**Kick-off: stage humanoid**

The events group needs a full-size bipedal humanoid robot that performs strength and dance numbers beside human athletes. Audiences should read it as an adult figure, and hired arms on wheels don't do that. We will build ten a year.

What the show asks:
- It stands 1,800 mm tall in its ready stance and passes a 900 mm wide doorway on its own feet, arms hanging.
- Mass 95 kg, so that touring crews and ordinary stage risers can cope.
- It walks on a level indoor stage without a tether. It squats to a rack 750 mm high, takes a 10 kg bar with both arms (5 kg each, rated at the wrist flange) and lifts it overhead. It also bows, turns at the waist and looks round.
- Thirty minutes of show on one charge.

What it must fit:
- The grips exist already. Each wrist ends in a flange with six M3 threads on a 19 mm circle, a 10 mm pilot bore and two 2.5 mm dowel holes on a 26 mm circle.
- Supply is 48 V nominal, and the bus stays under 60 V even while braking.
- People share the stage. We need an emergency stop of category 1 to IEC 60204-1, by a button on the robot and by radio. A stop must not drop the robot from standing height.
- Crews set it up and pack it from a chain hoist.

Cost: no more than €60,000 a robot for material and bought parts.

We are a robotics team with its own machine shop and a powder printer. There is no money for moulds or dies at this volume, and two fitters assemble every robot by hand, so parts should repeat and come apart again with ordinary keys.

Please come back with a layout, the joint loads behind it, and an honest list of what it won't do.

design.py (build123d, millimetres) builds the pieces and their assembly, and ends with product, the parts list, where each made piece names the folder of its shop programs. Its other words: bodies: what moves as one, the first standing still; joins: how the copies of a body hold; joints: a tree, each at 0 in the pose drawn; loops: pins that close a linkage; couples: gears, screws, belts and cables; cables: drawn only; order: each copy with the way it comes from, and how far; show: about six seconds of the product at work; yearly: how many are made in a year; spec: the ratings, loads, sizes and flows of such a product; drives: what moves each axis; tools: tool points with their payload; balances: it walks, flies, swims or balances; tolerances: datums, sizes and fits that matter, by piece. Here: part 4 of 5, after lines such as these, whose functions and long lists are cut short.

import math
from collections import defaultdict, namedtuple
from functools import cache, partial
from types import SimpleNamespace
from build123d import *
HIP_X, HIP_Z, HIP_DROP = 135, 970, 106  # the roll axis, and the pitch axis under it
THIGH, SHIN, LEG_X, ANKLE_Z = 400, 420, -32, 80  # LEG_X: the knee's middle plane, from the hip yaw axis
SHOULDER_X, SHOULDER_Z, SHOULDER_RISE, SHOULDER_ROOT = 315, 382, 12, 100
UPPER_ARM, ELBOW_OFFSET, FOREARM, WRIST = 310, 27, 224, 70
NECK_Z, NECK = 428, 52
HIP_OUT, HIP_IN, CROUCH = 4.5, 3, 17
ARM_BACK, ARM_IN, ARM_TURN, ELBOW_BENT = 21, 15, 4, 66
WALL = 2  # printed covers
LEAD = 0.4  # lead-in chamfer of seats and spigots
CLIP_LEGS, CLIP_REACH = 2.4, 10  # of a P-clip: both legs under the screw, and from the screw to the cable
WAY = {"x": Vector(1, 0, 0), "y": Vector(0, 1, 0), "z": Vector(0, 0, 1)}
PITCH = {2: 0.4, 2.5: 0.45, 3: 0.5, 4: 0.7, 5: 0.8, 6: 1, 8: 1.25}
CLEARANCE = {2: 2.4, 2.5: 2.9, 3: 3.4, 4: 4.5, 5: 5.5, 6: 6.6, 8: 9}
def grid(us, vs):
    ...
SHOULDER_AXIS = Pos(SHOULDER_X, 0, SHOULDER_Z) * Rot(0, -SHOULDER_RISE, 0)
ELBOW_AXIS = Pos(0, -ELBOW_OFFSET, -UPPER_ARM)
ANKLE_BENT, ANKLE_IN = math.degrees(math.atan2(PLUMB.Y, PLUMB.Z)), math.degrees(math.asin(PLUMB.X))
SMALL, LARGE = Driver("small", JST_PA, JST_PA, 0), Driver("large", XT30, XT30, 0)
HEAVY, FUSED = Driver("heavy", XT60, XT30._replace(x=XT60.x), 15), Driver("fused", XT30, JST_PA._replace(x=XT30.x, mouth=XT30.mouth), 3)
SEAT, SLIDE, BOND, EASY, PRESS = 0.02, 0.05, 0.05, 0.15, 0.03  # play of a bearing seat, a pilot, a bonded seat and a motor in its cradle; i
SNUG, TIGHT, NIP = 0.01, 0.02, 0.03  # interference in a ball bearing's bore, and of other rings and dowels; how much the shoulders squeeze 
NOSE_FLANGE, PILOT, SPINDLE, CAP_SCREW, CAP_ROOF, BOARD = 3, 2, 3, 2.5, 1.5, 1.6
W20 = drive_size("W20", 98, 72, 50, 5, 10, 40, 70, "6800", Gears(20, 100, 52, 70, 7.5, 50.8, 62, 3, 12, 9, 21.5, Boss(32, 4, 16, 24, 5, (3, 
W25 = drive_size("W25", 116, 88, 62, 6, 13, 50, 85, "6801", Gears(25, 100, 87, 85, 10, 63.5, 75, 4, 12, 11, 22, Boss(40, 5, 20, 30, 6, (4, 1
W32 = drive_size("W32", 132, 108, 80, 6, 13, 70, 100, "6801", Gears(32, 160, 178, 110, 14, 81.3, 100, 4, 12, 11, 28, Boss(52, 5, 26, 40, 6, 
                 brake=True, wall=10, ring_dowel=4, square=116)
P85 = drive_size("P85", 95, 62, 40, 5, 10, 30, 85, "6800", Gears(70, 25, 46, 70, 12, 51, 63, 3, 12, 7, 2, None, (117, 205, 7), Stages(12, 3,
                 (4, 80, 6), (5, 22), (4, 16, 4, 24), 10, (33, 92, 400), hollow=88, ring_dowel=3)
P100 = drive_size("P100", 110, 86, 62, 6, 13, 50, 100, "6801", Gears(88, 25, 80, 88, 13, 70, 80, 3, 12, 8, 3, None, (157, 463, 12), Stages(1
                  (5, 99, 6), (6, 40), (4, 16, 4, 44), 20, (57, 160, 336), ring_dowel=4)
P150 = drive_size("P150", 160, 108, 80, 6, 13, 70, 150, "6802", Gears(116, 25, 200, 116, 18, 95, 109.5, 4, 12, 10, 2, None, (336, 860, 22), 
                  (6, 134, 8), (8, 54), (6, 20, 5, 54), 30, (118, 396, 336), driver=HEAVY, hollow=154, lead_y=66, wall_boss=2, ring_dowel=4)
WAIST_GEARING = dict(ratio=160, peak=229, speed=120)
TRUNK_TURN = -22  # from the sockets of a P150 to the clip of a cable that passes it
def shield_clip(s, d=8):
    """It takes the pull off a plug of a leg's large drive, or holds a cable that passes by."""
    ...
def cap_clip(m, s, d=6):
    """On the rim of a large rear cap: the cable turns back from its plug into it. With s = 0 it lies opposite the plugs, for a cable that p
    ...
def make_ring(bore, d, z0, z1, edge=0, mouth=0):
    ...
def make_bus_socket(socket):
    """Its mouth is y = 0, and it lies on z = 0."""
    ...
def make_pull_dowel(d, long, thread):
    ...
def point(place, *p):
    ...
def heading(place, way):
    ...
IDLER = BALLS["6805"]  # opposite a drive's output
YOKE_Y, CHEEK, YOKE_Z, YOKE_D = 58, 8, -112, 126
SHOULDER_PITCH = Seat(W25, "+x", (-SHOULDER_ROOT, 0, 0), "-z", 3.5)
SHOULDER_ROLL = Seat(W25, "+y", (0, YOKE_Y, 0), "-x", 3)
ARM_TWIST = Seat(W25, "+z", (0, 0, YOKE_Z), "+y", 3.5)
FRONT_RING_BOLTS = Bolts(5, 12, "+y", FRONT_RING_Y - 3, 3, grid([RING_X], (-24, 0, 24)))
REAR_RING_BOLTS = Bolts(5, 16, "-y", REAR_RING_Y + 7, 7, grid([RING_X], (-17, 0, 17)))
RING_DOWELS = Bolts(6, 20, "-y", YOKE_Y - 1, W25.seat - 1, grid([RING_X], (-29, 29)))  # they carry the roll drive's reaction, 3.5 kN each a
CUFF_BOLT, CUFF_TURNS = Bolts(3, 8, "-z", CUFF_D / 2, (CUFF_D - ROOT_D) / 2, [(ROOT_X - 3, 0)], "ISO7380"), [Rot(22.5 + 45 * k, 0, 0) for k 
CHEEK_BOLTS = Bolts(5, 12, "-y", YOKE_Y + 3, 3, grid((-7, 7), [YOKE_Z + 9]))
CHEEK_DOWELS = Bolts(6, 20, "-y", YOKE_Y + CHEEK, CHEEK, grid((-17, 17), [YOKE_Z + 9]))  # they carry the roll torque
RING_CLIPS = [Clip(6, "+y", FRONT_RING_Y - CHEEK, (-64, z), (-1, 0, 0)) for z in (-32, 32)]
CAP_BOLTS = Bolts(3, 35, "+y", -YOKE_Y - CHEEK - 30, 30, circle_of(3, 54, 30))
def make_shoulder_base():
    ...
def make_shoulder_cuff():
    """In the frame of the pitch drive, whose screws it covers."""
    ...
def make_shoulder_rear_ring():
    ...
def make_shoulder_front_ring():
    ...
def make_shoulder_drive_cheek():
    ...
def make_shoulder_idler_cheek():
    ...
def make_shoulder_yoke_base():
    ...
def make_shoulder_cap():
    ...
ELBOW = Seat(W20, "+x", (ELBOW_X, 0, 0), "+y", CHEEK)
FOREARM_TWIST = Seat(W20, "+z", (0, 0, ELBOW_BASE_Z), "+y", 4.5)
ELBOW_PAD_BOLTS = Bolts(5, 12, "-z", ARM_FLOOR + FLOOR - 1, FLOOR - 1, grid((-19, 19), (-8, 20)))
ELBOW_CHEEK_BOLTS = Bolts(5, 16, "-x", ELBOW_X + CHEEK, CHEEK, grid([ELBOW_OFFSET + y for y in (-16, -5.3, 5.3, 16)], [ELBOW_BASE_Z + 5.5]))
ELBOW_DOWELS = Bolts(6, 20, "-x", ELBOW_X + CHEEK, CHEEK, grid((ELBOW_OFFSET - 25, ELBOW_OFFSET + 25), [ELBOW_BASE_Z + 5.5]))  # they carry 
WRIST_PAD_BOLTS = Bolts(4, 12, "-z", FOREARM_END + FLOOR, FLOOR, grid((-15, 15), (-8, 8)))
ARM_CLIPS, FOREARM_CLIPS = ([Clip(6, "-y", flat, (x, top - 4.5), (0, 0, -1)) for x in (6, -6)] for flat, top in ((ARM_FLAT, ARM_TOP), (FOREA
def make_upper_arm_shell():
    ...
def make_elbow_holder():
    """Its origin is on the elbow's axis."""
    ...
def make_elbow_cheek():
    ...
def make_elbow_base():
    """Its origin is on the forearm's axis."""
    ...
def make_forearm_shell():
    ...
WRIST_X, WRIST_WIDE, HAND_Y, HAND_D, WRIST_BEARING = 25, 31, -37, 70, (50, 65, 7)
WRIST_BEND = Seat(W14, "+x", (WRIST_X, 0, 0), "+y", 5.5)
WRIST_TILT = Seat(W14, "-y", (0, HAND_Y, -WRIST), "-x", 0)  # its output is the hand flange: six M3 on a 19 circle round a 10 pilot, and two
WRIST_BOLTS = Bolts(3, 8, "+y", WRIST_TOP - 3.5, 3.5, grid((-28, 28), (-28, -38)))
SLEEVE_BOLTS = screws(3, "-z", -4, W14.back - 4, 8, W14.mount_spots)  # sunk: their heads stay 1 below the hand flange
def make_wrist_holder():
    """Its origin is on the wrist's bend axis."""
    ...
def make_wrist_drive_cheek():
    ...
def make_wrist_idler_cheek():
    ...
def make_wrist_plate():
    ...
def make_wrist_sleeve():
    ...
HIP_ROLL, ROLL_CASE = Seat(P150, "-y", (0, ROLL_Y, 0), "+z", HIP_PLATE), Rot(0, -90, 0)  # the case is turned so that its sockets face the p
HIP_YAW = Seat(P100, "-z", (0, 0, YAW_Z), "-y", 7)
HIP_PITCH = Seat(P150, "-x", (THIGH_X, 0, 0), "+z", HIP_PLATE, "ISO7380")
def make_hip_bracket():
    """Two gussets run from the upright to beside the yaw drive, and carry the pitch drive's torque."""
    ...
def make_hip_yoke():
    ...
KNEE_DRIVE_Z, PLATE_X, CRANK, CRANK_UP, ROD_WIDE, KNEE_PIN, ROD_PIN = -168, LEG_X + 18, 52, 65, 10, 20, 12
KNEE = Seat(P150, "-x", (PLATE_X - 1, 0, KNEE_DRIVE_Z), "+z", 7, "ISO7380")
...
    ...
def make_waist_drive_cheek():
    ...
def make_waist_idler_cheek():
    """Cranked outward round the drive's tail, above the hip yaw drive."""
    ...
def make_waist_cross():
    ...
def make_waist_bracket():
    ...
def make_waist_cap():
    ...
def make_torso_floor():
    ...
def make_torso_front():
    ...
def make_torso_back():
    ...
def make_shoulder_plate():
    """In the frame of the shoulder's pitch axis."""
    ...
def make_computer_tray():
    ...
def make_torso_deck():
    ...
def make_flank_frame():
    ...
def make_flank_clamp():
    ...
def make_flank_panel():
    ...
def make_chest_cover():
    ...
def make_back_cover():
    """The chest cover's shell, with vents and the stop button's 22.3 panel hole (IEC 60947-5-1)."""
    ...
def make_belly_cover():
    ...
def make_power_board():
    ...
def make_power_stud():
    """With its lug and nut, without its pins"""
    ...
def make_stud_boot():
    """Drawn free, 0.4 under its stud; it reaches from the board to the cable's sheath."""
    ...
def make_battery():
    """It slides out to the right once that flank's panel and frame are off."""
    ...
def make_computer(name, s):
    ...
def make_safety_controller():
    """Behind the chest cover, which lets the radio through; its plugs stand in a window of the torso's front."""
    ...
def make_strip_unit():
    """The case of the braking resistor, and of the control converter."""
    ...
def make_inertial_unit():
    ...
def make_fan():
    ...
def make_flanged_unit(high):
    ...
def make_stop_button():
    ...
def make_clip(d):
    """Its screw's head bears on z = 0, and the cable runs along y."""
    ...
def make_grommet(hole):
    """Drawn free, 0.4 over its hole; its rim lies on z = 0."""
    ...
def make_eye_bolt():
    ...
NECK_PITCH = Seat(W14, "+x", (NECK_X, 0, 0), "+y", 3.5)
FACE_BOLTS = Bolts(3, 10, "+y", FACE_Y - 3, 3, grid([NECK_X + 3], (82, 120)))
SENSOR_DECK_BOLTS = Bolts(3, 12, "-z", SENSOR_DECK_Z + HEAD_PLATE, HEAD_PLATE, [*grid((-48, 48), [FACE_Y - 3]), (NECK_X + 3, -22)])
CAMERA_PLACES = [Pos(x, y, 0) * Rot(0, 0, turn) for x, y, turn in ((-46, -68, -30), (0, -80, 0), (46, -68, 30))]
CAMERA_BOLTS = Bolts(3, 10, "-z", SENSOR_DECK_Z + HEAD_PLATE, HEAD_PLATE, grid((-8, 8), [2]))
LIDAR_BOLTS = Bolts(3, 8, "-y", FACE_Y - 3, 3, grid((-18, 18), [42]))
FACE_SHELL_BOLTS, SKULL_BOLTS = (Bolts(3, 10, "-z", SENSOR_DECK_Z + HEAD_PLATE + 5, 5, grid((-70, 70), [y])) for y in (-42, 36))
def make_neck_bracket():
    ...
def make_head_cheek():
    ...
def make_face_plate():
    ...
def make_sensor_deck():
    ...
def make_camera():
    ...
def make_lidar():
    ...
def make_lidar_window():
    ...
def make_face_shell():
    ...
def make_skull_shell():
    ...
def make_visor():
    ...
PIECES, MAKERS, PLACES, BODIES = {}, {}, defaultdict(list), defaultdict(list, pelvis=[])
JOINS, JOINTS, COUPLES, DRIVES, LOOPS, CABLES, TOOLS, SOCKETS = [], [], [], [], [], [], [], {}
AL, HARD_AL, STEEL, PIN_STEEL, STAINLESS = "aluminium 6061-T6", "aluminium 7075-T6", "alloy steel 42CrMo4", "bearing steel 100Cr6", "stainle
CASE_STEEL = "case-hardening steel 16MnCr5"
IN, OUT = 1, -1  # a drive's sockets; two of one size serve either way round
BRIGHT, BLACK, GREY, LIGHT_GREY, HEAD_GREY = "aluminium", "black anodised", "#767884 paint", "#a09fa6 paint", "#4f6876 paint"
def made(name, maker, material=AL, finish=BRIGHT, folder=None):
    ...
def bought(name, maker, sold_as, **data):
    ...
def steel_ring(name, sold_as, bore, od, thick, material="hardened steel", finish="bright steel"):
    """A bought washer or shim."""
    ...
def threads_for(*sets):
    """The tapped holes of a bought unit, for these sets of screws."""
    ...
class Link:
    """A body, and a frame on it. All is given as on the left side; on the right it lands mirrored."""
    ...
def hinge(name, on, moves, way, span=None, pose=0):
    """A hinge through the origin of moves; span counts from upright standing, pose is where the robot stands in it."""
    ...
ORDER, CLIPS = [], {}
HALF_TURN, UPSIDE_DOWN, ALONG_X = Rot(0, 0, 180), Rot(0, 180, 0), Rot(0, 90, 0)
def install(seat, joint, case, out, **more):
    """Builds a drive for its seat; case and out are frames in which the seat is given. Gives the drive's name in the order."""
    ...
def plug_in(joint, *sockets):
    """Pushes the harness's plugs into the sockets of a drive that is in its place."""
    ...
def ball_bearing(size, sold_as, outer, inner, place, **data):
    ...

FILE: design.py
def needle_bearing(link, d, x):
    od, wide = NEEDLES[d]
    name = bought(f"Needle bearing {d} mm", partial(make_ring, d + NEEDLE_PLAY, od, 0, wide, 0.3), f"full-complement needle bearing {d} x {od} x {wide}", material="bearing steel", finish="bright steel", grams=d - 6)
    return link.put(name, Pos(x, 0, 0) * ALONG_X)


def thrust_washer(link, d, place, on):
    """Its bronze back is bonded to the copy named."""
    washer = link.put(steel_ring(f"Thrust washer {d} mm", "PTFE-lined thrust washer", d + 0.2, *THRUST[d], "bronze", "bronze"), place)
    JOINS.append([washer, on, "glue"])
    return washer


def bush(link, place):
    return link.put(bought("Ankle bush", make_ankle_bush, "PTFE-lined flanged plain bearing bush 10 x 12 x 9, flange 18 x 1", material="bronze", finish="bronze", grams=3.5), place)


def ankle_pin(link, long, place):
    """Its tapped end is at place; m6 is SNUG over size."""
    sold_as = f"hardened dowel pin {ANKLE_PIN} m6 x {long}, with an air flat, tapped M6 for pulling, ISO 8735"
    return link.put(bought(f"Ankle pin 10x{long}", partial(make_pull_dowel, ANKLE_PIN + SNUG, long, 6), sold_as, material="hardened steel", finish="ground steel", grams=round(0.61 * long - 2)), place)


def pin_cheeks(link, base, pins):
    """Drives the dowels through both cheeks of a fork into its base."""
    ORDER.extend(link.pin(row, base, pull=True) for row in (pins, pins.opposite()))


def into_cage(name, first, *steps, moves=((0, -200, 0),)):
    """Builds a member of the torso on the bench, hangs it on the back plate by its dowels and screws it there."""
    torso, (bolts, pins) = Link("torso"), (row._replace(spots=spots) for row, spots in zip((CAGE_BOLTS, CAGE_DOWELS), CAGE[name]))
    member = group(f"torso {name}", first, *(torso.pin(row, *first["put"]) for row in (pins, pins.opposite())), *steps)
    ORDER.extend([torso.route(member, *moves), torso.screw(bolts.opposite())])


def clip_steps(link, name, clip):
    """The steps that screw a P-clip on. It notes where its cable runs."""
    head = clip.bolt.places()[0]
    seat = link * Plane(head.position, x_dir=clip.toward, z_dir=heading(head, "+z")).location
    piece = bought(f"P-clip {clip.d} mm", partial(make_clip, clip.d), f"nylon P-clip {clip.d} mm, 10 wide, M3", material="PA6", finish="black plastic", grams=0.6)
    CLIPS[f"{link.side} {name}".strip()] = seat * Pos(CLIP_REACH, 0, (clip.d - CLIP_LEGS) / 2)
    return [seat.fit(piece, "+z", 20, turned_over=HALF_TURN), link.screw(clip.bolt, 14)]


def clip_on(link, name, clip):
    ORDER.extend(clip_steps(link, name, clip))


def grommet(link, wall, hole):
    ORDER.append(link.fit(bought(f"Grommet {hole} mm", partial(make_grommet, hole), f"push-in rubber grommet for a {hole} mm hole", material="rubber NBR", finish="black rubber", grams=hole / 16), "+z", 15))
    pressed(f"{wall}-{len(PLACES[wall])}", *ORDER[-1]["put"])


def pressed(into, *copies_):
    JOINS.extend([copy, into, "press"] for copy in copies_)


def group(name, *steps):
    ORDER.append({"group": name, "steps": list(steps)})
    return f"@{name}"

def build_pelvis():
    pelvis, fork = Link("pelvis"), Link("waist fork")
    ORDER.extend([pelvis.fit(made("Pelvis deck", make_pelvis_deck, HARD_AL), "+z"), pelvis.fit(made("Pelvis back", make_pelvis_back, HARD_AL), "+y"), pelvis.screw(PELVIS_BOLTS)])
    yaw = install(WAIST_YAW, hinge("waist yaw", pelvis, fork, "+z", (-45, 45)), pelvis, Link("waist fork", "", Location()), speed=120)
    ORDER.extend([pelvis.step(yaw, "-z", 100), (pelvis * WAIST_YAW.place).screw(WAIST_YAW.front), pelvis.fit(made("Pelvis tray", make_pelvis_tray, "PA12", GREY), "+y")])
    board = pelvis.put(made("Pelvis board", make_pelvis_board, "FR4", "green"), Plane((0, PELVIS_BOARD_Y, PELVIS_BOARD_Z), x_dir=-WAY["x"], z_dir=WAY["y"]).location)
    for side, (name, (port, x, z)) in grid(SIDES, BRANCH_SOCKETS.items()):
        mouth = Link("pelvis", side) * Pos(x, PELVIS_BOARD_Y + BOARD + port.long, PELVIS_BOARD_Z + z) * Rot(0, 180 * (side == "right"), 0) * Pos(0, 0, -port.high / 2)
        piece = bought(f"Upright socket {port.size}", partial(make_bus_socket, port), f"upright board socket {port.kind}", material="PA6", finish="black plastic", grams=port.grams)
        SOCKETS[f"{side} leg", name] = mouth, port, mouth.put(piece)
    sockets = [SOCKETS[f"{side} leg", name][2] for side, name in grid(SIDES, BRANCH_SOCKETS)]
    JOINS.extend([socket, board, "solder"] for socket in sockets)
    ORDER.extend([pelvis.step(group("pelvis board", {"put": [board]}, pelvis.step(sockets, "+y")), "+y"), pelvis.screw(PELVIS_BOARD_BOLTS),
                  pelvis.fit(made("Pelvis lid", make_pelvis_lid, "PA12", GREY), "+y"), pelvis.screw(PELVIS_LID_BOLTS, LID_ROOM)])
    for side in SIDES:
        plug_in(f"{side} leg", *BRANCH_SOCKETS)


def build_hip(side):
    pelvis, bracket, yoke, thigh = (Link(name, side) for name in ("pelvis", "hip bracket", "hip yoke", "thigh"))
    root, neck = pelvis * Pos(HIP_X, 0, HIP_Z), yoke * Pos(0, 0, HIP_DROP)
    roll = install(HIP_ROLL, hinge("hip roll", pelvis, bracket, "-y", (-15, 30), HIP_OUT), root * ROLL_CASE, bracket, bright=True)
    ORDER.extend([root.step(roll, "+y"), (root * HIP_ROLL.place).screw(HIP_ROLL.front, 20),
                  bracket.route(bracket.put(made("Hip bracket", make_hip_bracket, HARD_AL)), (0, -13, 0), (0, 0, -160)), (bracket * HIP_ROLL.place).screw(HIP_ROLL.out)])
    yaw = install(HIP_YAW, hinge("hip yaw", bracket, yoke, "-z", (-35, 35), HIP_IN), bracket, neck)
    ORDER.extend([bracket.route(yaw, (0, 0, P100.seat + 0.5), (11, -22, 0), (0, 0, 27), (200, 0, 0)), (bracket * HIP_YAW.place).screw(HIP_YAW.front),
                  yoke.fit(made("Hip yoke", make_hip_yoke, HARD_AL), "-z", 100, turned_over=HALF_TURN), (neck * HIP_YAW.place).screw(HIP_YAW.out, 180)])
    pitch = install(HIP_PITCH, hinge("hip pitch", yoke, thigh, "-x", (-48, 90), CROUCH), yoke, thigh, bright=True)  # further back stands the roll drive
    ORDER.extend([yoke.step(pitch, "+x", 160), (yoke * HIP_PITCH.place).screw(HIP_PITCH.front, 20)])
    plug_in(f"{side} hip roll"), plug_in(f"{side} hip yaw", IN), plug_in(f"{side} hip pitch", IN)
    inward, upward, top, outer = root * ROLL_CASE * HIP_ROLL.place, root * HIP_ROLL.place, bracket * HIP_YAW.place, yoke * HIP_PITCH.place
    for seat, name, clip in ((inward, "hip roll in", shield_clip(root.hand)), (inward, "hip roll out", shield_clip(-root.hand, 6)), (inward * Rot(0, 0, TRUNK_TURN), "trunk", shield_clip(1, 11)._replace(toward=(-3, -2, 0))),
                             (upward, "yaw branch", shield_clip(1, 6)), (upward, "pitch branch", shield_clip(-1)), (upward * Rot(0, 0, TRUNK_TURN), "knee branch", shield_clip(1)),
                             (top, "hip yaw in", cap_clip(P100, IN)), (top, "hip yaw by", cap_clip(P100, 0, 8)),
                             (outer, "hip pitch in", shield_clip(root.hand)), (outer * Rot(0, 0, -TRUNK_TURN), "hip pitch by", shield_clip(-1))):
        clip_on(seat, name, clip)


def build_knee(side):
    thigh, shin = Link("thigh", side), Link("shin", side)
    crank = Link("knee crank", side, thigh.frame * Pos(0, 0, KNEE_DRIVE_Z) * Rot(2 * CROUCH, 0, 0))
    rod = Link("knee rod", side, crank.frame * Pos(LEG_X, *LEVER) * Rot(-2 * CROUCH, 0, 0))
    turned_crank = crank * Rot(90 - CRANK_UP, 0, 0) * Pos(0, 0, -KNEE_DRIVE_Z)
    knee, eye = hinge("knee", thigh, shin, "+x", (0, 135), 2 * CROUCH), rod * Pos(0, 0, -THIGH - KNEE_DRIVE_Z)
    frame, plate = thigh.handed("Thigh frame", make_thigh_frame, HARD_AL), thigh.handed("Thigh plate", make_thigh_plate, HARD_AL)
    ORDER.extend([thigh.route(frame, (-8, 0, 0), (0, 0, -200)), (thigh * HIP_PITCH.place).screw(HIP_PITCH.out, 20)])
    motor = install(KNEE, hinge("knee crank", thigh, crank, "+x"), thigh, turned_crank, bright=True, works=knee)
    hinge("knee rod", crank, rod, "+x")
    LOOPS.append({"between": [rod.body, shin.body], "at": eye.point(), "axis": knee["axis"]})

    arm, bar, bone = (turned_crank * KNEE.place).handed("Knee crank", make_knee_crank, HARD_AL), rod.put(made("Knee rod", make_knee_rod, HARD_AL), turned_over=HALF_TURN), shin.handed("Shin", make_shin, HARD_AL)
    eyes = [needle_bearing(link, ROD_PIN, -ROD_WIDE / 2) for link in (rod, eye)]
    ears = [needle_bearing(shin, KNEE_PIN, x) for x in (-SHIN_HALF, SHIN_HALF - NEEDLES[KNEE_PIN][1])]
    bushes = [bush(shin, Pos(s * CROSS_HALF, 0, -SHIN) * Rot(0, s * 90, 0)) for s in (-1, 1)]
    shim = thigh.put(steel_ring("Knee shim", "shim ring, picked in steps of 0.05,", KNEE_PIN + 0.2, THRUST[KNEE_PIN][0], KNEE_SHIM, "steel"), KNEE_AXLE * Pos(0, 0, LEG_X - THRUST_X - KNEE_SHIM))
    JOINS.append([shim, frame, "glue"])
    cheeks = [thrust_washer(thigh, KNEE_PIN, Pos(LEG_X + s * THRUST_X, 0, -THIGH) * Rot(0, -s * 90, 0), on) for s, on in ((-1, shim), (1, plate))]
    faces = [[thrust_washer(link, ROD_PIN, Pos(s * ROD_WIDE / 2, 0, 0) * Rot(0, s * 90, 0), bar) for link in (rod, eye)] for s in (-1, 1)]
    crank_pin, lever_pin = (link.put(made("Rod pin", make_rod_pin, PIN_STEEL, "ground steel"), Pos(x, *LEVER) * ALONG_X) for link, x in ((crank, PLATE_X - 1 - ROD_PIN_LONG), (shin, -ROD_PIN_LONG / 2)))
    knee_pin = thigh.put(made("Knee pin", make_knee_pin, CASE_STEEL, "ground steel"), KNEE_AXLE)
    pressed(bar, *eyes), pressed(bone, *ears, *bushes, lever_pin), pressed(arm, crank_pin)
    link = group(f"{side} knee rod", {"put": [bar]}, rod.step(eyes, "+x"), rod.step(faces[0], "-x"), rod.step(faces[1], "+x"), (turned_crank * KNEE.place).step(arm, "-x"), crank.step(crank_pin, "-x"))
    linkage = group(f"{side} knee linkage", {"put": [plate]}, thigh.step(cheeks[1], "-x"), thigh.step(motor, "+x"), (thigh * KNEE.place).screw(KNEE.front), crank.step(link, "-x"), (turned_crank * KNEE.place).screw(KNEE.out, 20))
    sleeve_ = bought("Ring dowel 10x10", partial(make_ring, CLEARANCE[6], THIGH_DOWELS.d, 0, -THIGH_DOWELS.length, LEAD), "hardened hollow dowel 10 x 6.6 x 10", material="hardened steel", finish="ground steel", grams=3.4)
    dowels = [thigh.put(sleeve_, place) for place in THIGH_DOWELS.places()]
    pressed(frame, *dowels)
    ORDER.extend([thigh.step(shim, "+x"), thigh.step(cheeks[0], "+x"), thigh.step(dowels, "+x"), thigh.step(linkage, "+x", 160), thigh.screw(THIGH_BOLTS)])  # the screws get their torque once the knee pin is in
    lower_leg = group(f"{side} shin", {"put": [bone]}, shin.step(ears[0], "-x"), shin.step(ears[1], "+x"),
                      *(shin.route(copy, (s * BUSH_LONG, 0, 0), (0, 0, -40)) for copy, s in zip(bushes, (1, -1))))
    ORDER.extend([thigh.step(lower_leg, "-z", 120), shin.step(lever_pin, "+x"), thigh.step(knee_pin, "-x", 80),
                  thigh.fit(steel_ring("Knee washer", "plain washer", *KNEE_WASHER), "+x", place=KNEE_AXLE * Pos(0, 0, PLATE_X + CHEEK)), thigh.screw(KNEE_BOLT)])
    plug_in(f"{side} knee crank")
    for seat, name, clip in ((thigh * KNEE.place, "knee in", shield_clip(thigh.hand)), (thigh * KNEE.place, "knee out", shield_clip(-thigh.hand, 6)), (thigh, "thigh", THIGH_CLIP), (shin, "shin", SHIN_CLIP)):
        clip_on(seat, name, clip)


def build_ankle(side):
    shin, cross, foot = Link("shin", side), Link("ankle cross", side), Link("foot", side)
    pitch, roll = hinge("ankle pitch", shin, cross, "-x", (-25, 35), ANKLE_BENT), hinge("ankle roll", cross, foot, "+y", (-25, 25), ANKLE_IN)
    heel = foot * Pos(0, *FOOT_SHAFT)
    plate, sole = foot.put(made("Sole plate", make_sole_plate)), foot.put(made("Sole", make_sole, "rubber", "dark grey rubber"), Pos(0, 0, -ANKLE_Z))
    sensor = bought("Force sensor", make_force_sensor, "six-axis force and torque sensor 70 x 28, 2.5 kN, CAN, 48 V 2 W", material="aluminium", finish=BRIGHT, grams=260, threads=threads_for(SENSOR_TOP_BOLTS, SENSOR_SOLE_BOLTS))
    yoke, block = foot.put(made("Foot yoke", make_foot_yoke, HARD_AL)), cross.put(made("Ankle cross", make_ankle_cross, STEEL, "nickel"))
    shaft = heel.put(made("Foot shaft", make_foot_shaft, STEEL, "nickel"), ALONG_X)
    ends = [Rot(90, 0, 0), Rot(-90, 0, 0)]
    bushes, pins = [bush(foot, end * Pos(0, 0, CROSS_LONG)) for end in ends], [ankle_pin(cross, 30, end * Pos(0, 0, CROSS_LONG + BUSH_LONG)) for end in ends]
    axle = ankle_pin(cross, 40, ALONG_X * Pos(0, 0, 20))
    pressed(yoke, shaft, *bushes), pressed(block, axle, *pins), JOINS.append([sole, plate, "glue"])
    whole = group(f"{side} foot", {"put": [plate]}, foot.fit(sensor, "+z"), foot.screw(SENSOR_SOLE_BOLTS), foot.step(sole, "-z"), foot.step(yoke, "+z"), foot.screw(SENSOR_TOP_BOLTS),
                  *(foot.route(copy, (0, s * BUSH_LONG, 0), (0, 0, 40)) for copy, s in zip(bushes, (1, -1))), foot.step(block, "+z"), foot.step(pins[0], "-y", 160), foot.step(pins[1], "+y", 80), foot.step(shaft, "+x", 90))
    ORDER.extend([shin.step(whole, "-z"), shin.step(axle, "+x", 80)])

    rods = []  # both drives together give the pitch, against each other the roll
    for seat, z, s, name, works, other, rating in zip(ANKLES, ANKLE_DRIVE_Z, (1, -1), ("outer", "inner"), (pitch, roll), (roll, pitch), ((60, 170, 400), (45, 125, 336))):
        way, back = ("+x", "-x")[::s]
        crank = Link(f"{name} ankle crank", side, shin.frame * Pos(0, 0, z) * Rot(-90 - CRANK_DOWN, 0, 0))
        face = crank * Pos(0, 0, -z) * seat.place
        motor = install(seat, hinge(crank.name, shin, crank, "+x"), shin, crank * Pos(0, 0, -z), works=works, driver=LARGE if s > 0 else FUSED, **dict(zip(("rated", "peak", "speed"), rating)), **{"with": other["name"]})
        ORDER.extend([shin.step(motor, back, 70), (shin * seat.place).screw(seat.front, 20), face.fit(made("Ankle crank", make_ankle_crank, HARD_AL), "+z", 20), face.screw(seat.out, 20)])
        top, bottom = face * Pos(0, ANKLE_CRANK, CRANK_BALL_BOLT.head - BALL_WIDE / 2), heel * Pos(s * (FOOT_SHAFT_HALF + BALL_WIDE / 2), 0, 0) * ALONG_X
        run = top.frame.position - bottom.frame.position
        rod = Link(f"{name} ankle rod", side, Plane(top.frame.position, x_dir=Vector(heading(shin.frame, "+y")).cross(run), z_dir=run).location)
        JOINTS.append({"name": rod.body, "type": "ball", "on": crank.body, "moves": rod.body, "at": top.point(), "axis": rod.way("+z")})
        LOOPS.append({"between": [rod.body, foot.body], "type": "ball", "at": bottom.point()})
        long = ANKLE_RODS[name]
        bar = made(f"Ankle rod {name}", partial(make_ankle_rod, long), STAINLESS, "stainless steel")
        PIECES[bar]["threads"] = [{"male": True, "d": 8, "pitch": PITCH[8], "from": [0, 0, a], "to": [0, 0, a + ROD_THREAD]} for a in (0, long - ROD_THREAD)]
        steps, sold_as = [rod.fit(bar, "+z", place=Pos(0, 0, -(run.length + long) / 2))], "high-misalignment rod end, female M8, bore 8, tilts 30 degrees"
        for end, ball in ((rod, top), (rod * Pos(0, 0, -run.length) * Rot(180, 0, 0), bottom)):
            eye = bought("Rod end", make_rod_end, sold_as, material="steel", finish="zinc steel", grams=33, threads=[{"male": False, "d": 8, "pitch": PITCH[8], "from": [0, 0, -ROD_END_LONG], "to": [0, 0, 16 - ROD_END_LONG]}])
            steps += [end.fit(bought("Lock nut", make_lock_nut, "ISO4035 M8"), "+z", 30, Pos(0, 0, -ROD_END_LONG - 4)),
                      end.step([end.put(eye), ball.put(bought("Rod end ball", make_rod_end_ball, sold_as, material="bearing steel", finish="chrome", grams=20))], "+z", 30)]
        plug_in(crank.body)
        rods += [face.fit(steel_ring("Ball washer", "hardened washer", *BALL_WASHER), "+z", 20, Pos(0, ANKLE_CRANK, CHEEK)), shin.step(group(rod.body, *steps), way, 30), face.screw(CRANK_BALL_BOLT), heel.screw(FOOT_BALL_BOLT if s > 0 else FOOT_BALL_BOLT.opposite())]
    tail = shin * ANKLES[0].place
    stay = group(f"{side} cable stay", tail.fit(made("Cable stay", make_cable_stay, HARD_AL, BLACK), "-z"), *clip_steps(tail, "ankle in", STAY_CLIPS[1]))
    ORDER.extend([*rods, tail.step(stay, "-z", 40), tail.screw(STAY_BOLTS)])


def cover_leg(side):
    thigh, shin = Link("thigh", side), Link("shin", side)
    ORDER.extend([thigh.step(thigh.handed("Thigh front cover", make_thigh_front_cover, "PA12", GREY, place=IN_THE_POWDER.inverse()), "-y", 150),
                  thigh.route(thigh.handed("Thigh rear cover", make_thigh_rear_cover, "PA12", GREY), (0, 40, 0), (0, 80, -30)), thigh.screw(INNER_COVER_BOLTS, 45), thigh.screw(OUTER_COVER_BOLTS)])
    for name, maker, bolts in (("Knee cover", make_knee_cover, KNEE_COVER_BOLTS), ("Shin cover", make_shin_cover, SHIN_COVER_BOLTS)):
        ORDER.extend([shin.fit(made(name, maker, "PA12", GREY), "-y", 80), shin.screw(bolts), shin.screw(bolts.opposite(), 40)])


def build_waist():
    fork, cross, torso = Link("waist fork"), Link("waist cross"), Link("torso")
    foot = fork.put(made("Waist foot", make_waist_foot, HARD_AL))
    ORDER.extend([fork.step(foot, "+z", 90), (fork * Pos(0, 0, FORK_Z)).screw(WAIST_YAW.out)])
    pitch = install(WAIST_PITCH, hinge("waist pitch", fork, cross, "+x", (-15, 40)), cross, fork)
    roll = install(WAIST_ROLL, hinge("waist roll", cross, torso, "+y", (-15, 15)), torso, cross, driver=HEAVY, **WAIST_GEARING)
    block, idler_cheek, bracket = cross.put(made("Waist cross", make_waist_cross, HARD_AL)), fork.put(made("Waist idler cheek", make_waist_idler_cheek, HARD_AL)), torso.put(made("Waist bracket", make_waist_bracket, HARD_AL))
    idler = ball_bearing(IDLER, "BEARING 6805", fork, cross, Pos(IDLER_X, 0, 0) * Rot(0, -90, 0))
    nose = ball_bearing(NOSE_BEARING, "BEARING 6804", torso, cross, Pos(0, -CAGE_OUT, 0) * Rot(-90, 0, 0))
    pressed(block, idler[1], nose[1]), pressed(idler_cheek, idler[0]), pressed(bracket, nose[0])
    gimbal = group("waist gimbal", torso.fit(made("Torso back", make_torso_back, HARD_AL), "+y"), torso.step(roll, "+y"), (torso * WAIST_ROLL.place).screw(WAIST_ROLL.front),
                   cross.step(block, "-y"), (cross * WAIST_ROLL.place).screw(WAIST_ROLL.out, 150), cross.step(pitch, "+x", 200), (cross * WAIST_PITCH.place).screw(WAIST_PITCH.rear), cross.step(idler, "-x"),
                   fork.fit(made("Waist drive cheek", make_waist_drive_cheek, HARD_AL), "+x"), (fork * WAIST_PITCH.place).screw(WAIST_PITCH.out), fork.step(idler_cheek, "-x"))
    ORDER.extend([fork.step(gimbal, "+z", 120), fork.screw(FORK_BOLTS), fork.screw(FORK_BOLTS.opposite())])
    pin_cheeks(fork, foot, FORK_DOWELS)
    plug_in("waist roll"), plug_in("waist pitch"), plug_in("waist yaw", -1)
    for seat, name, clip in ((torso * WAIST_ROLL.place, "waist roll out", cap_clip(W25, OUT)), (cross, "waist pitch in", CROSS_CLIPS[0]), (cross, "waist pitch out", CROSS_CLIPS[1]), (Link("pelvis"), "keel", KEEL_CLIP)):
        clip_on(seat, name, clip)
    imu, floor = torso * Pos(IMU_X, 0, 0), torso.fit(made("Torso floor", make_torso_floor), "+z")
    sold_as = "lithium-ion battery pack 48 V 16 Ah, 0.77 kWh, 13S4P power cells, 80 A, 160 A for 10 s, with main switch, protection board, thermistor, a 100 A fuse and two further outlets fused 7.5 A and 2 A"
    into_cage("floor", floor, torso.step(group("waist bracket", {"put": [bracket]}, torso.pin(BRACKET_DOWELS, bracket)), "-z"), torso.screw(WAIST_BRACKET_BOLTS),
              imu.fit(bought("Inertial unit", make_inertial_unit, "inertial measurement unit, 5 V 0.5 W", material="aluminium", finish="orange paint", grams=22, threads=threads_for(IMU_BOLTS)), "+z"), imu.screw(IMU_BOLTS),
              torso.fit(bought("Battery", make_battery, sold_as, material="ABS", finish="black plastic", grams=4300, threads=threads_for(BATTERY_BOLTS)), "+z"),
              torso.screw(BATTERY_BOLTS), moves=((0, -12, 0), (0, 0, 420)))
    ORDER.extend([torso.step(nose, "-y"), torso.fit(made("Waist cap", make_waist_cap), "-y"), torso.screw(WAIST_CAP_BOLTS)])

def build_torso():
    torso = Link("torso")
    steps = [torso.fit(made("Computer tray", make_computer_tray), "+z")]
    for x, name, sold_as in ((COMPUTER_X, "Motion computer", "fanless computer with Ethernet and eight CAN FD channels, 24 V 25 W"), (-COMPUTER_X, "Vision computer", "AI computer module in its case, two Ethernet ports, Wi-Fi, 24 V 60 W")):
        bay = torso * Pos(x, 0, 0)
        steps += [bay.fit(bought(name, partial(make_computer, name, x / COMPUTER_X), sold_as, material="aluminium", finish="dark grey paint", grams=620, threads=threads_for(COMPUTER_BOLTS)), "+z", 80), bay.screw(COMPUTER_BOLTS)]
    yaw = install(NECK_YAW, hinge("neck yaw", torso, Link("neck"), "+z", (-60, 60)), torso, Link("neck", "", torso.frame))
    into_cage("tray", *steps)
    into_cage("deck", torso.fit(made("Torso deck", make_torso_deck), "+z"), torso.step(yaw, "-z", 80), (torso * NECK_YAW.place).screw(NECK_YAW.front))
    plug_in("neck yaw")
    for side in SIDES:
        into_cage(side, (Link("torso", side) * SHOULDER_AXIS).fit(made("Shoulder plate", make_shoulder_plate, HARD_AL), "+x", turned_over=HALF_TURN))
    safety = bought("Safety controller", make_safety_controller, "two-channel safety controller with radio stop receiver, watchdog input, two delayed outputs, a switched 2 A outlet and monitored reset, 24 V 2 W", material="PC", finish="yellow plastic", grams=150)
    resistor = bought("Braking resistor", make_strip_unit, "aluminium-clad braking resistor 2.2 ohm, 1.5 kJ a pulse, with a 130 C thermal fuse in series", material="aluminium", finish=BRIGHT, grams=85)
    control = bought("Control converter", make_strip_unit, "DC converter 48 V to 24 V, 50 W", material="aluminium", finish="black plastic", grams=70)
    ORDER.extend([torso.fit(made("Torso front", make_torso_front), "-y"), torso.screw(CAGE_BOLTS), torso.fit(safety, "-y"), torso.screw(SAFETY_BOLTS), torso.fit(resistor, "+y"), torso.screw(RESISTOR_BOLTS),
                  torso.fit(control, "-y", place=HALF_TURN), torso.screw(RESISTOR_BOLTS.opposite())])
    for side in SIDES:
        flank, fan = Link("torso", side), Link("torso") * Pos(FAN_X if side == "left" else -FAN_X, 0, FAN_Z)
        ORDER.extend([flank.fit(made("Flank frame", make_flank_frame), "+x", turned_over=HALF_TURN), flank.screw(FLANK_BOLTS),
                      flank.fit(made("Flank clamp", make_flank_clamp), "-y", turned_over=Pos(-sum(x for x, _ in CLAMP_BOLTS.spots), 0, 0)), flank.screw(CLAMP_BOLTS),
                      fan.fit(bought("Fan", make_fan, "cooling fan 60 x 15, 24 V 2 W", material="PBT", finish="black plastic", grams=30), "+y"), fan.screw(FAN_BOLTS)])
        clip_on(flank, "flank", LEG_CLIP)
        for name, clip in zip(("shoulder out", "elbow branch"), ROOT_CLIPS):
            clip_on(flank * SHOULDER_AXIS, name, clip)
    clip_on(torso, "waist", WAIST_CLIP)
    grommet(torso * Pos(0, NECK_PORT_Y, NECK_Z - 1), "Torso deck", NECK_PORT)
    board = torso.put(made("Power board", make_power_board, "FR4", "green"), Pos(POWER_X, 0, POWER_Z) * Plane.YZ.location)
    stud = bought("Power stud", make_power_stud, "solder-in board terminal M5 with lug and nut, 100 A, 200 A for 10 s", material="brass", finish="nickel", grams=9)
    boot = bought("Stud boot", make_stud_boot, "insulating terminal boot for an M5 stud and 16 mm2 cable", material="silicone rubber", finish="black rubber", grams=1.5)
    studs, boots = ([torso.put(piece, Pos(POWER_X + BOARD, y, POWER_Z + z) * ALONG_X) for y, z in MAIN_STUDS.values()] for piece in (stud, boot))
    JOINS.extend(join for pole, cover in zip(studs, boots) for join in ([pole, board, "solder"], [cover, pole, "press"]))
    ORDER.extend([torso.step(group("power board", {"put": [board]}, torso.step(studs, "+x")), "+x"), torso.screw(POWER_BOLTS), torso.step(boots, "+x")])
    contactor = "Contactor", "DC contactor 100 A, 200 A for a minute, with precharge and mirror contact, suppressed coil 24 V 2 W", 42, 190
    for k, (name, sold_as, high, grams) in enumerate((contactor, contactor, ("Converter", "DC converter 48 V to 24 V, 240 W", 24, 140)), -1):
        bay = torso * HALF_TURN * Pos(0, k * UNIT_PITCH, 0)
        ORDER.extend([bay.fit(bought(name, partial(make_flanged_unit, high), sold_as, material="aluminium", finish="black plastic", grams=grams), "+x"), bay.screw(UNIT_BOLTS)])
    for flank in (Link("torso", side) for side in SIDES):
        ORDER.extend([flank.fit(made("Flank panel", make_flank_panel, "PA12", LIGHT_GREY), "+x", 100, turned_over=HALF_TURN), flank.screw(FLANK_COVER_BOLTS)])


def build_shoulder(side):
    root, shoulder, yoke, arm = Link("torso", side) * SHOULDER_AXIS, Link("shoulder", side), Link("shoulder yoke", side), Link("upper arm", side)
    pitch = install(SHOULDER_PITCH, hinge("shoulder pitch", root, shoulder, "-x", (-170, 170), -ARM_BACK), root, shoulder, bright=True, driver=HEAVY)
    hub = shoulder.put(made("Shoulder base", make_shoulder_base, HARD_AL), turned_over=UPSIDE_DOWN)
    ORDER.extend([root.step(pitch, "+x", 120), (root * SHOULDER_PITCH.place).screw(SHOULDER_PITCH.rear), shoulder.step(hub, "+x"), (shoulder * SHOULDER_PITCH.place).screw(SHOULDER_PITCH.out),
                  (shoulder * SHOULDER_PITCH.place).fit(made("Shoulder cuff", make_shoulder_cuff), "+z", 80), *((shoulder * turn).screw(CUFF_BOLT) for turn in CUFF_TURNS)])
    roll = install(SHOULDER_ROLL, hinge("shoulder roll", shoulder, yoke, "-y", (-15, 195), SHOULDER_RISE - ARM_IN), shoulder, yoke)  # ARM_IN counts from square to the pitch axis
    ring, cheek = shoulder.put(made("Shoulder front ring", make_shoulder_front_ring), turned_over=UPSIDE_DOWN), yoke.put(made("Shoulder idler cheek", make_shoulder_idler_cheek))
    idler = ball_bearing(IDLER, "BEARING 6805", yoke, Link("shoulder", side, yoke.frame), Pos(0, -YOKE_Y, 0) * Rot(90, 0, 0))
    pressed(cheek, idler[0]), pressed(ring, idler[1])
    ORDER.extend([shoulder.fit(made("Shoulder rear ring", make_shoulder_rear_ring), "+y", turned_over=UPSIDE_DOWN), shoulder.screw(REAR_RING_BOLTS), shoulder.pin(RING_DOWELS, hub, pull=True),
                  shoulder.step(roll, "-y", 150), (shoulder * SHOULDER_ROLL.place).screw(SHOULDER_ROLL.front), shoulder.step(ring, "-y"), shoulder.screw(FRONT_RING_BOLTS), shoulder.step(idler, "-y"),
                  yoke.fit(made("Shoulder drive cheek", make_shoulder_drive_cheek, HARD_AL), "+y"), (yoke * SHOULDER_ROLL.place).screw(SHOULDER_ROLL.out), yoke.step(cheek, "-y")])
    plug_in(f"{side} shoulder pitch"), plug_in(f"{side} shoulder roll")
    for name, clip in zip(("ring in", "ring out"), RING_CLIPS):
        clip_on(shoulder, name, clip)
    twist = install(ARM_TWIST, hinge("arm twist", yoke, arm, "-z", (-170, 170), ARM_TURN), arm, yoke)
    base = yoke.put(made("Shoulder yoke base", make_shoulder_yoke_base, HARD_AL))
    upper = group(f"{side} upper arm", arm.fit(made("Upper arm shell", make_upper_arm_shell), "+z"), arm.step(arm.handed("Elbow holder", make_elbow_holder, place=ELBOW_AXIS), "-z"), arm.screw(ELBOW_PAD_BOLTS),
                  arm.step(twist, "+z", 120), (arm * ARM_TWIST.place).screw(ARM_TWIST.rear), yoke.step(base, "+z"), (yoke * ARM_TWIST.place).screw(ARM_TWIST.out))
    ORDER.extend([yoke.step(upper, "-z"), yoke.screw(CHEEK_BOLTS), yoke.screw(CHEEK_BOLTS.opposite())])
    pin_cheeks(yoke, base, CHEEK_DOWELS)
    plug_in(f"{side} arm twist", IN)
    clip_on(arm, "upper arm", ARM_CLIPS[0])
    for face in (yoke, yoke * HALF_TURN):
        ORDER.extend([face.fit(made("Shoulder cap", make_shoulder_cap, "PA12", GREY), "-y"), face.screw(CAP_BOLTS)])


def build_forearm(side):
    arm, yoke, forearm, wrist, hand = (Link(name, side) for name in ("upper arm", "elbow yoke", "forearm", "wrist", "hand flange"))
    holder, base, tip = arm * ELBOW_AXIS, yoke * Pos(0, ELBOW_OFFSET, 0), forearm * Pos(0, 0, -FOREARM)
    elbow = install(ELBOW, hinge("elbow", arm, yoke, "-x", (0, 135), ELBOW_BENT), holder, yoke, bright=True)
    ORDER.extend([holder.step(elbow, "+x", 120), (holder * ELBOW.place).screw(ELBOW.rear)])
    twist = install(FOREARM_TWIST, hinge("forearm twist", yoke, forearm, "-z", (-170, 170)), forearm, base, driver=FUSED)
    plate = base.put(made("Elbow base", make_elbow_base), turned_over=HALF_TURN)
    lower = group(f"{side} forearm", forearm.fit(made("Forearm shell", make_forearm_shell), "+z"), tip.fit(made("Wrist holder", make_wrist_holder, HARD_AL, BLACK), "-z", turned_over=HALF_TURN), forearm.screw(WRIST_PAD_BOLTS),
                  forearm.step(twist, "+z", 120), (forearm * FOREARM_TWIST.place).screw(FOREARM_TWIST.rear), base.step(plate, "+z"), (base * FOREARM_TWIST.place).screw(FOREARM_TWIST.out),
                  yoke.step(yoke.handed("Elbow cheek", make_elbow_cheek, HARD_AL), "+x"), yoke.screw(ELBOW_CHEEK_BOLTS), yoke.pin(ELBOW_DOWELS, plate, pull=True))
    ORDER.extend([yoke.step(lower, "+x", 150), (yoke * ELBOW.place).screw(ELBOW.out)])
    plug_in(f"{side} elbow"), plug_in(f"{side} forearm twist")
    for seat, name, clip in ((holder * ELBOW.place, "elbow in", cap_clip(W20, IN)), (holder * ELBOW.place, "elbow out", cap_clip(W20, OUT)), (forearm, "forearm", FOREARM_CLIPS[1])):
        clip_on(seat, name, clip)
    bend = install(WRIST_BEND, hinge("wrist bend", forearm, wrist, "-x", (-105, 105)), tip, wrist)
    idler = ball_bearing(WRIST_BEARING, "thin ball bearing 61810, 50 x 65 x 7", wrist, tip, Pos(-WRIST_WIDE, 0, 0) * ALONG_X, material="bearing steel", finish="bright steel", grams=25)
    cheek = wrist.handed("Wrist idler cheek", make_wrist_idler_cheek)
    pressed(cheek, idler[0]), JOINS.append([idler[1], f"Motor housing W14-{len(PLACES['Motor housing W14'])}", "glue"])
    ORDER.extend([tip.step(bend, "+x", 100), (tip * WRIST_BEND.place).screw(WRIST_BEND.rear), wrist.step(idler, "-x"), wrist.step(cheek, "-x"),
                  wrist.step(wrist.handed("Wrist drive cheek", make_wrist_drive_cheek), "+x"), (wrist * WRIST_BEND.place).screw(WRIST_BEND.out),
                  wrist.fit(made("Wrist plate", make_wrist_plate, HARD_AL), "-y"), wrist.screw(WRIST_BOLTS)])
    tilt, flange = install(WRIST_TILT, hinge("wrist tilt", wrist, hand * Pos(0, 0, -WRIST), "-y", (-60, 60)), wrist, hand, bare=True), wrist * WRIST_TILT.place
    TOOLS.append({"on": f"Output flange W14-{len(PLACES['Output flange W14'])}", "at": flange.point(), "payload_kg": 5})
    ORDER.extend([flange.step(tilt, "-z", 90), flange.fit(made("Wrist sleeve", make_wrist_sleeve), "-z", 90), flange.screw(SLEEVE_BOLTS)])
    plug_in(f"{side} wrist bend"), plug_in(f"{side} wrist tilt", -1)


def build_head():
    torso, neck, head = Link("torso"), Link("neck"), Link("head")
    stem = Link("neck", "", torso.frame)
    ORDER.extend([neck.fit(made("Neck bracket", make_neck_bracket), "+z"), (stem * NECK_YAW.place).screw(NECK_YAW.out)])
    pitch = install(NECK_PITCH, hinge("neck pitch", neck, head, "+x", (-30, 30)), neck, head)
    ORDER.extend([neck.step(pitch, "+x", 100), (neck * NECK_PITCH.place).screw(NECK_PITCH.rear), head.fit(made("Head cheek", make_head_cheek), "+x"), (head * NECK_PITCH.place).screw(NECK_PITCH.out)])
    plug_in("neck pitch", -1)
    sold_as = "solid-state 3D lidar, Ethernet, 24 V 7 W"
    lidar = [head.put(bought("Lidar", make_lidar, sold_as, material="aluminium", finish=BRIGHT, grams=190, threads=threads_for(LIDAR_BOLTS))),
             head.put(bought("Lidar window", make_lidar_window, sold_as, material="glass", finish="#3c5a48 plastic", grams=10))]
    face = group("face", head.fit(made("Face plate", make_face_plate), "-y"), head.step(lidar, "-y"), head.screw(LIDAR_BOLTS))
    steps = [head.fit(made("Sensor deck", make_sensor_deck), "+z")]
    for eye in (head * place for place in CAMERA_PLACES):
        steps += [eye.fit(bought("Camera", make_camera, "wide-angle camera, USB 5 V 1 W", material="aluminium", finish="black plastic", grams=30, threads=threads_for(CAMERA_BOLTS)), "-z"), eye.screw(CAMERA_BOLTS)]
    shell, visor = head.put(made("Face shell", make_face_shell, "PA12", HEAD_GREY)), head.put(made("Visor", make_visor, "PC", "clear"))
    JOINS.append([visor, shell, "glue"])
    ORDER.extend([head.step(face, "-y"), head.screw(FACE_BOLTS), head.step(group("sensors", *steps), "+z"), head.screw(SENSOR_DECK_BOLTS), head.step(shell, "-y", 130), head.screw(FACE_SHELL_BOLTS),
                  head.step(visor, "-y", 80), head.fit(made("Skull shell", make_skull_shell, "PA12", HEAD_GREY), "+y", 130), head.screw(SKULL_BOLTS)])


def cover_torso():
    torso, back = Link("torso"), Link("torso") * HALF_TURN
    panel, sold_as = back * Pos(0, -CHEST_FACE, STOP_Z) * Rot(90, 0, 0), "emergency stop switch, 22 mm, 40 mm mushroom, two NC contacts, 24 V"
    thread = lambda male, a, b: [{"male": male, "d": 22, "pitch": 1.5, "from": [0, 0, a], "to": [0, 0, b]}]
    rear = group("back cover", back.fit(made("Back cover", make_back_cover, "PA12", GREY), "-y"),
                 panel.fit(bought("Stop button", make_stop_button, sold_as, material="PA6", finish="red plastic", grams=50, threads=thread(True, -13, 0)), "+z"),
                 panel.fit(bought("Stop button nut", partial(make_ring, 22, 29, -WALL - 6, -WALL, 0.5), "panel nut M22 x 1.5", material="PA6", finish="black plastic", grams=2, threads=thread(False, -WALL - 6, -WALL)), "-z"))
    ORDER.extend([back.step(rear, "-y", 140), back.screw(CHEST_TOP_BOLTS), back.screw(CHEST_TAB_BOLTS),
                  torso.fit(made("Chest cover", make_chest_cover, "PA12", GREY), "-y", 140), torso.screw(CHEST_TOP_BOLTS), torso.screw(CHEST_TAB_BOLTS),
                  torso.fit(made("Belly cover", make_belly_cover, "PA12", GREY), "-y"), torso.screw(BELLY_BOLTS),
                  Link("pelvis").fit(made("Pelvis cover", make_pelvis_cover, "PA12", GREY), "-y", 100), Link("pelvis").screw(PELVIS_COVER_BOLTS, 70)])
    eye = bought("Lifting eye", make_eye_bolt, "lifting eye bolt DIN 580 M8, A2", material="stainless steel", finish="chrome", grams=47, threads=[{"male": True, "d": 8, "pitch": PITCH[8], "from": [0, 0, -13], "to": [0, 0, 0]}])
    ORDER.extend(torso.fit(eye, "+z", 14, Pos(x, y, NECK_Z - 1) * Rot(0, 0, turn)) for (x, y), turn in zip(EYE_SPOTS, EYE_TURNS))


SIDES = ("left", "right")
build_pelvis()
build_waist()
build_torso()
build_head()
for build in (build_hip, build_knee, build_ankle, cover_leg, build_shoulder, build_forearm):
    for side in SIDES:
        build(side)
cover_torso()


# ---------------------------------------------------------------- dowel holes whose positions are held close
HUB_POSITION, THIGH_POSITION, CAGE_POSITION = 0.03, 0.04, 0.05  # the zones round a drive's output, in the thigh's pieces, and in the torso's
TOLERANCES = {}


def close_positions(name, pins, zone, seats=True, at=Location(), register=None):
    """Of a piece's tight seats for these dowels, or else its sliding holes. The datums are the face at their mouth and a register (diameter, place)."""
    spot = Link("pelvis", "right" * name.endswith("right"), at).point
    mouths = [place * Pos(0, 0, -pins.grip) for place in pins.places()]
    datums = [spot(*point(mouths[0], pins.d / 2 + 1, 0, 0)), *([spot(register[0] / 2, 0, register[1])] if register else [])]
    TOLERANCES.setdefault(name, {"datums": datums, "features": []})["features"] += [{"at": spot(*point(mouth, 0, 0, -1 if seats else 1)), "position": zone} for mouth in mouths]


def hold_positions():
    for m, pins in (*((m, m.cup_dowels) for m in (W20, W25, W32)), *((m, m.out_dowels) for m in (W32, P85, P100, P150))):
        close_positions(f"Output flange {m.name}", pins, HUB_POSITION, register=(m.roller.bore + TIGHT, -m.lip - 1))
    hubs = [("Hip bracket", P150, HIP_ROLL.place, HUB_POSITION), ("Waist drive cheek", W32, WAIST_PITCH.place, HUB_POSITION)]
    for side in SIDES:
        hubs += [(f"Thigh frame {side}", P150, HIP_PITCH.place, THIGH_POSITION), (f"Knee crank {side}", P150, Location(), HUB_POSITION)]
    for name, m, at, zone in hubs:
        close_positions(name, m.out_dowels, zone, False, at, (m.pilot - SLIDE, -PILOT / 2))
    for side in SIDES:
        close_positions(f"Thigh frame {side}", THIGH_DOWELS, THIGH_POSITION)
        close_positions(f"Thigh plate {side}", THIGH_DOWELS, THIGH_POSITION, False)
    for plate, row in (("Torso front", CAGE_DOWELS), ("Torso back", CAGE_DOWELS.opposite())):
        close_positions(plate, row, CAGE_POSITION, False)
        for name, member, at in (("Torso floor", "floor", Location()), ("Computer tray", "tray", Location()), ("Torso deck", "deck", Location()), ("Shoulder plate", "left", SHOULDER_AXIS.inverse())):
            close_positions(name, row._replace(spots=CAGE[member][1]), CAGE_POSITION, at=at)


hold_positions()


# ---------------------------------------------------------------- cables
# Between clips a cable hangs free, with the slack for its joints; its points there only follow the nearest link
def cable(d, *stops):
    """A cable through stops. The way at each end points out of its socket; between, the cable takes its own way."""
    spots = [Vector(stop[1]) for stop in stops]
    between = [((b - a).normalized() + (c - b).normalized()).normalized() for a, b, c in zip(spots, spots[1:], spots[2:])]
    ways = [Vector(stops[0][2]), *(Vector(stop[2]) * math.copysign(1, way.dot(Vector(stop[2]))) if stop[2] else way for stop, way in zip(stops[1:], between)), -Vector(stops[-1][2])]
    CABLES.append({"d": d, "finish": "black rubber", "through": [[body, at, [round(c, 4) for c in way]] for (body, at, _), way in zip(stops, ways)]})


def socket(joint, s):
    """Where the cable leaves one of a drive's two plugs."""
    mouth, port, _ = SOCKETS[joint, s]
    return mouth.at(0, port.plug, port.high / 2, "+y")


def held(name):
    """The stop in a P-clip. Cables are fast only here, in grommets and at their plugs."""
    return CLIPS[name].at(0, 0, 0, "+y")


def outlet(spot, high=0):
    return Link("torso").at(POWER_X + BOARD + high, spot[0], POWER_Z + spot[1], "+x")


def chain(name):
    port, y, z, *_ = CHAIN_SOCKETS[name]
    return outlet((y, z), port.long)


def wire_arm(side):
    torso, shoulder, yoke, arm, forearm, wrist = (Link(name, side) for name in ("torso", "shoulder", "shoulder yoke", "upper arm", "forearm", "wrist"))
    plug, clip, trunk = lambda joint, s: socket(f"{side} {joint}", s), lambda name: held(f"{side} {name}"), Link("torso")
    upper, lower = {"left": ([trunk.at(174, 24, 183), trunk.at(145, 3, 253)], [trunk.at(173, 34, 186), trunk.at(142, 26, 239), trunk.at(145, 18, 272)]),
                    "right": ([trunk.at(182, 15, 189), trunk.at(143, 34, 263), trunk.at(105, 18, 307), trunk.at(-92, 67, 297), trunk.at(-129, 59, 260), trunk.at(-136, 25, 261)],
                              [trunk.at(176, 1, 188), trunk.at(142, -17, 267), trunk.at(96, -30, 286), trunk.at(-72, -32, 286), trunk.at(-122, -25, 286), trunk.at(-148, 15, 279)])}[side]
    cable(8, chain(f"{side} shoulder"), *upper, plug("shoulder pitch", IN))
    cable(6, plug("shoulder pitch", OUT), torso.at(139, 5 * torso.hand, 273), clip("shoulder out"), torso.at(214, 9, 277), torso.at(197, 28, 238), torso.at(161, -3, 234), torso.at(173, -52, 239),
          torso.at(223, -35, 268), clip("ring in"), plug("shoulder roll", IN))
    cable(6, plug("shoulder roll", OUT), clip("ring out"), shoulder.at(-49, -50, 72), shoulder.at(6, -55, 57), shoulder.at(74, -50, 28), yoke.at(97, -31, -12), yoke.at(75, 28, -79),
          arm.at(55, 86, -162), arm.at(45, 115, -240), arm.at(46, 84, -268), arm.at(59, 58, -225), clip("upper arm"), arm.at(-27, 73, -188), arm.at(-23, 90, -209), arm.at(1, 79, -222), plug("arm twist", IN))
    cable(6, chain(f"{side} elbow"), *lower, clip("elbow branch"), torso.at(217, 12, 288), shoulder.at(-78, 11, -64), yoke.at(-63, 46, -104), arm.at(-85, 36, -218), arm.at(-88, 62, -320),
          arm.at(-96, 40, -392), arm.at(-103, -15, -390), arm.at(-79, -54, -361), clip("elbow in"), arm.at(-51, 28, -362), arm.at(-47, 45, -335), plug("elbow", IN))
    cable(6, plug("elbow", OUT), arm.at(-48, 45, -284), arm.at(-53, 26, -258), clip("elbow out"), arm.at(-43, -74, -237), forearm.at(-12, -100, -37), forearm.at(-42, -60, -81), forearm.at(-76, 0, -154), forearm.at(-52, 55, -129),
          clip("forearm"), forearm.at(36, 69, -124), forearm.at(35, 89, -142), forearm.at(16, 85, -157), plug("forearm twist", IN))
    cable(4, plug("forearm twist", OUT), forearm.at(-5, 62, -177), forearm.at(-36, 48, -210), plug("wrist bend", -1))
    cable(4, plug("wrist bend", 1), forearm.at(-54, 70, -229), forearm.at(-75, 97, -253), wrist.at(-86, 79, -68), wrist.at(-66, 45, -80), plug("wrist tilt", -1))

def wire_leg(side):
    torso, pelvis, bracket, yoke, thigh, shin, foot = (Link(name, side) for name in ("torso", "pelvis", "hip bracket", "hip yoke", "thigh", "shin", "foot"))
    plug, clip, trunk = lambda joint, s: socket(f"{side} {joint}", s), lambda name: held(f"{side} {name}"), Link("torso")
    lead = {"left": [trunk.at(198, 21, 142), trunk.at(177, 42, 182), trunk.at(144, 68, 162)],
            "right": [trunk.at(186, 1, 123), trunk.at(162, -10, 175), trunk.at(110, 0, 187), trunk.at(-76, -4, 201), trunk.at(-129, -18, 190), trunk.at(-184, 18, 179), trunk.at(-180, 47, 118)]}[side]
    cable(11, chain(f"{side} leg"), *lead, clip("flank"), torso.at(165, 48, 16), pelvis.at(181, 19, 1064), pelvis.at(218, 59, 1044), pelvis.at(228, 134, 1040), pelvis.at(219, 199, 1020), pelvis.at(168, 219, 1014), pelvis.at(122, 194, 1016),
          clip("trunk"), pelvis.at(37, 173, 993), plug("leg", "trunk"))
    cable(8, plug("leg", "roll"), pelvis.at(43, 167, 968 + 4 * pelvis.hand), clip("hip roll in"), plug("hip roll", IN))
    cable(6, plug("hip roll", OUT), clip("hip roll out"), pelvis.at(38, 202, 968), pelvis.at(73, 227, 971), pelvis.at(120, 196, 978), pelvis.at(143, 185, 1008), clip("yaw branch"), pelvis.at(147, 156, 1083), bracket.at(35, 60, 105),
          clip("hip yaw in"), bracket.at(46, -61, 82), bracket.at(22, -71, 77), plug("hip yaw", IN))
    cable(8, plug("leg", "pitch"), pelvis.at(45, 185, 951), pelvis.at(95, 193, 953), pelvis.at(120, 187, 1002), clip("pitch branch"), pelvis.at(123, 159, 1084), bracket.at(0, 101, 108), clip("hip yaw by"),
          bracket.at(-7, -40, 105), bracket.at(0, -71, 88), bracket.at(30, -65, 51), bracket.at(143, -50, -30), bracket.at(129, -11, -52), bracket.at(53, -3, -11), clip("hip pitch in"), plug("hip pitch", IN))
    cable(8, plug("leg", "knee"), pelvis.at(49, 185, 935), pelvis.at(104, 190, 941), pelvis.at(153, 192, 982), clip("knee branch"), pelvis.at(187, 158, 1073), pelvis.at(182, 94, 1060), bracket.at(82, 63, 57), bracket.at(86, 58, 22),
          clip("hip pitch by"), yoke.at(51, 23, 11), thigh.at(38, 37, -36), clip("knee in"), plug("knee crank", IN))
    cable(6, plug("knee crank", OUT), clip("knee out"), thigh.at(66, 23, -70), thigh.at(57, 58, -79), thigh.at(46, 82, -108), thigh.at(35, 89, -177), thigh.at(17, 66, -237), thigh.at(-34, 72, -247), thigh.at(-67, 50, -250), clip("thigh"),
          thigh.at(-83, 13, -340), shin.at(-87, -3, 5), clip("ankle in"), plug("outer ankle crank", -1))
    cable(6, plug("outer ankle crank", 1), shin.at(-39, -22, -29), shin.at(-53, -46, -69), shin.at(-49, -41, -138), shin.at(-3, -36, -164), shin.at(42, -50, -135), shin.at(52, -24, -129), plug("inner ankle crank", IN))
    cable(4, plug("inner ankle crank", OUT), shin.at(57, 0, -153), shin.at(76, 1, -176), shin.at(53, 12, -240), shin.at(31, 18, -275), clip("shin"), shin.at(22, 20, -362), foot.at(-3, 83, -2), foot.at(-1, 78, -34), foot.at(0, 42, SENSOR_TOP - 7, "+y"))
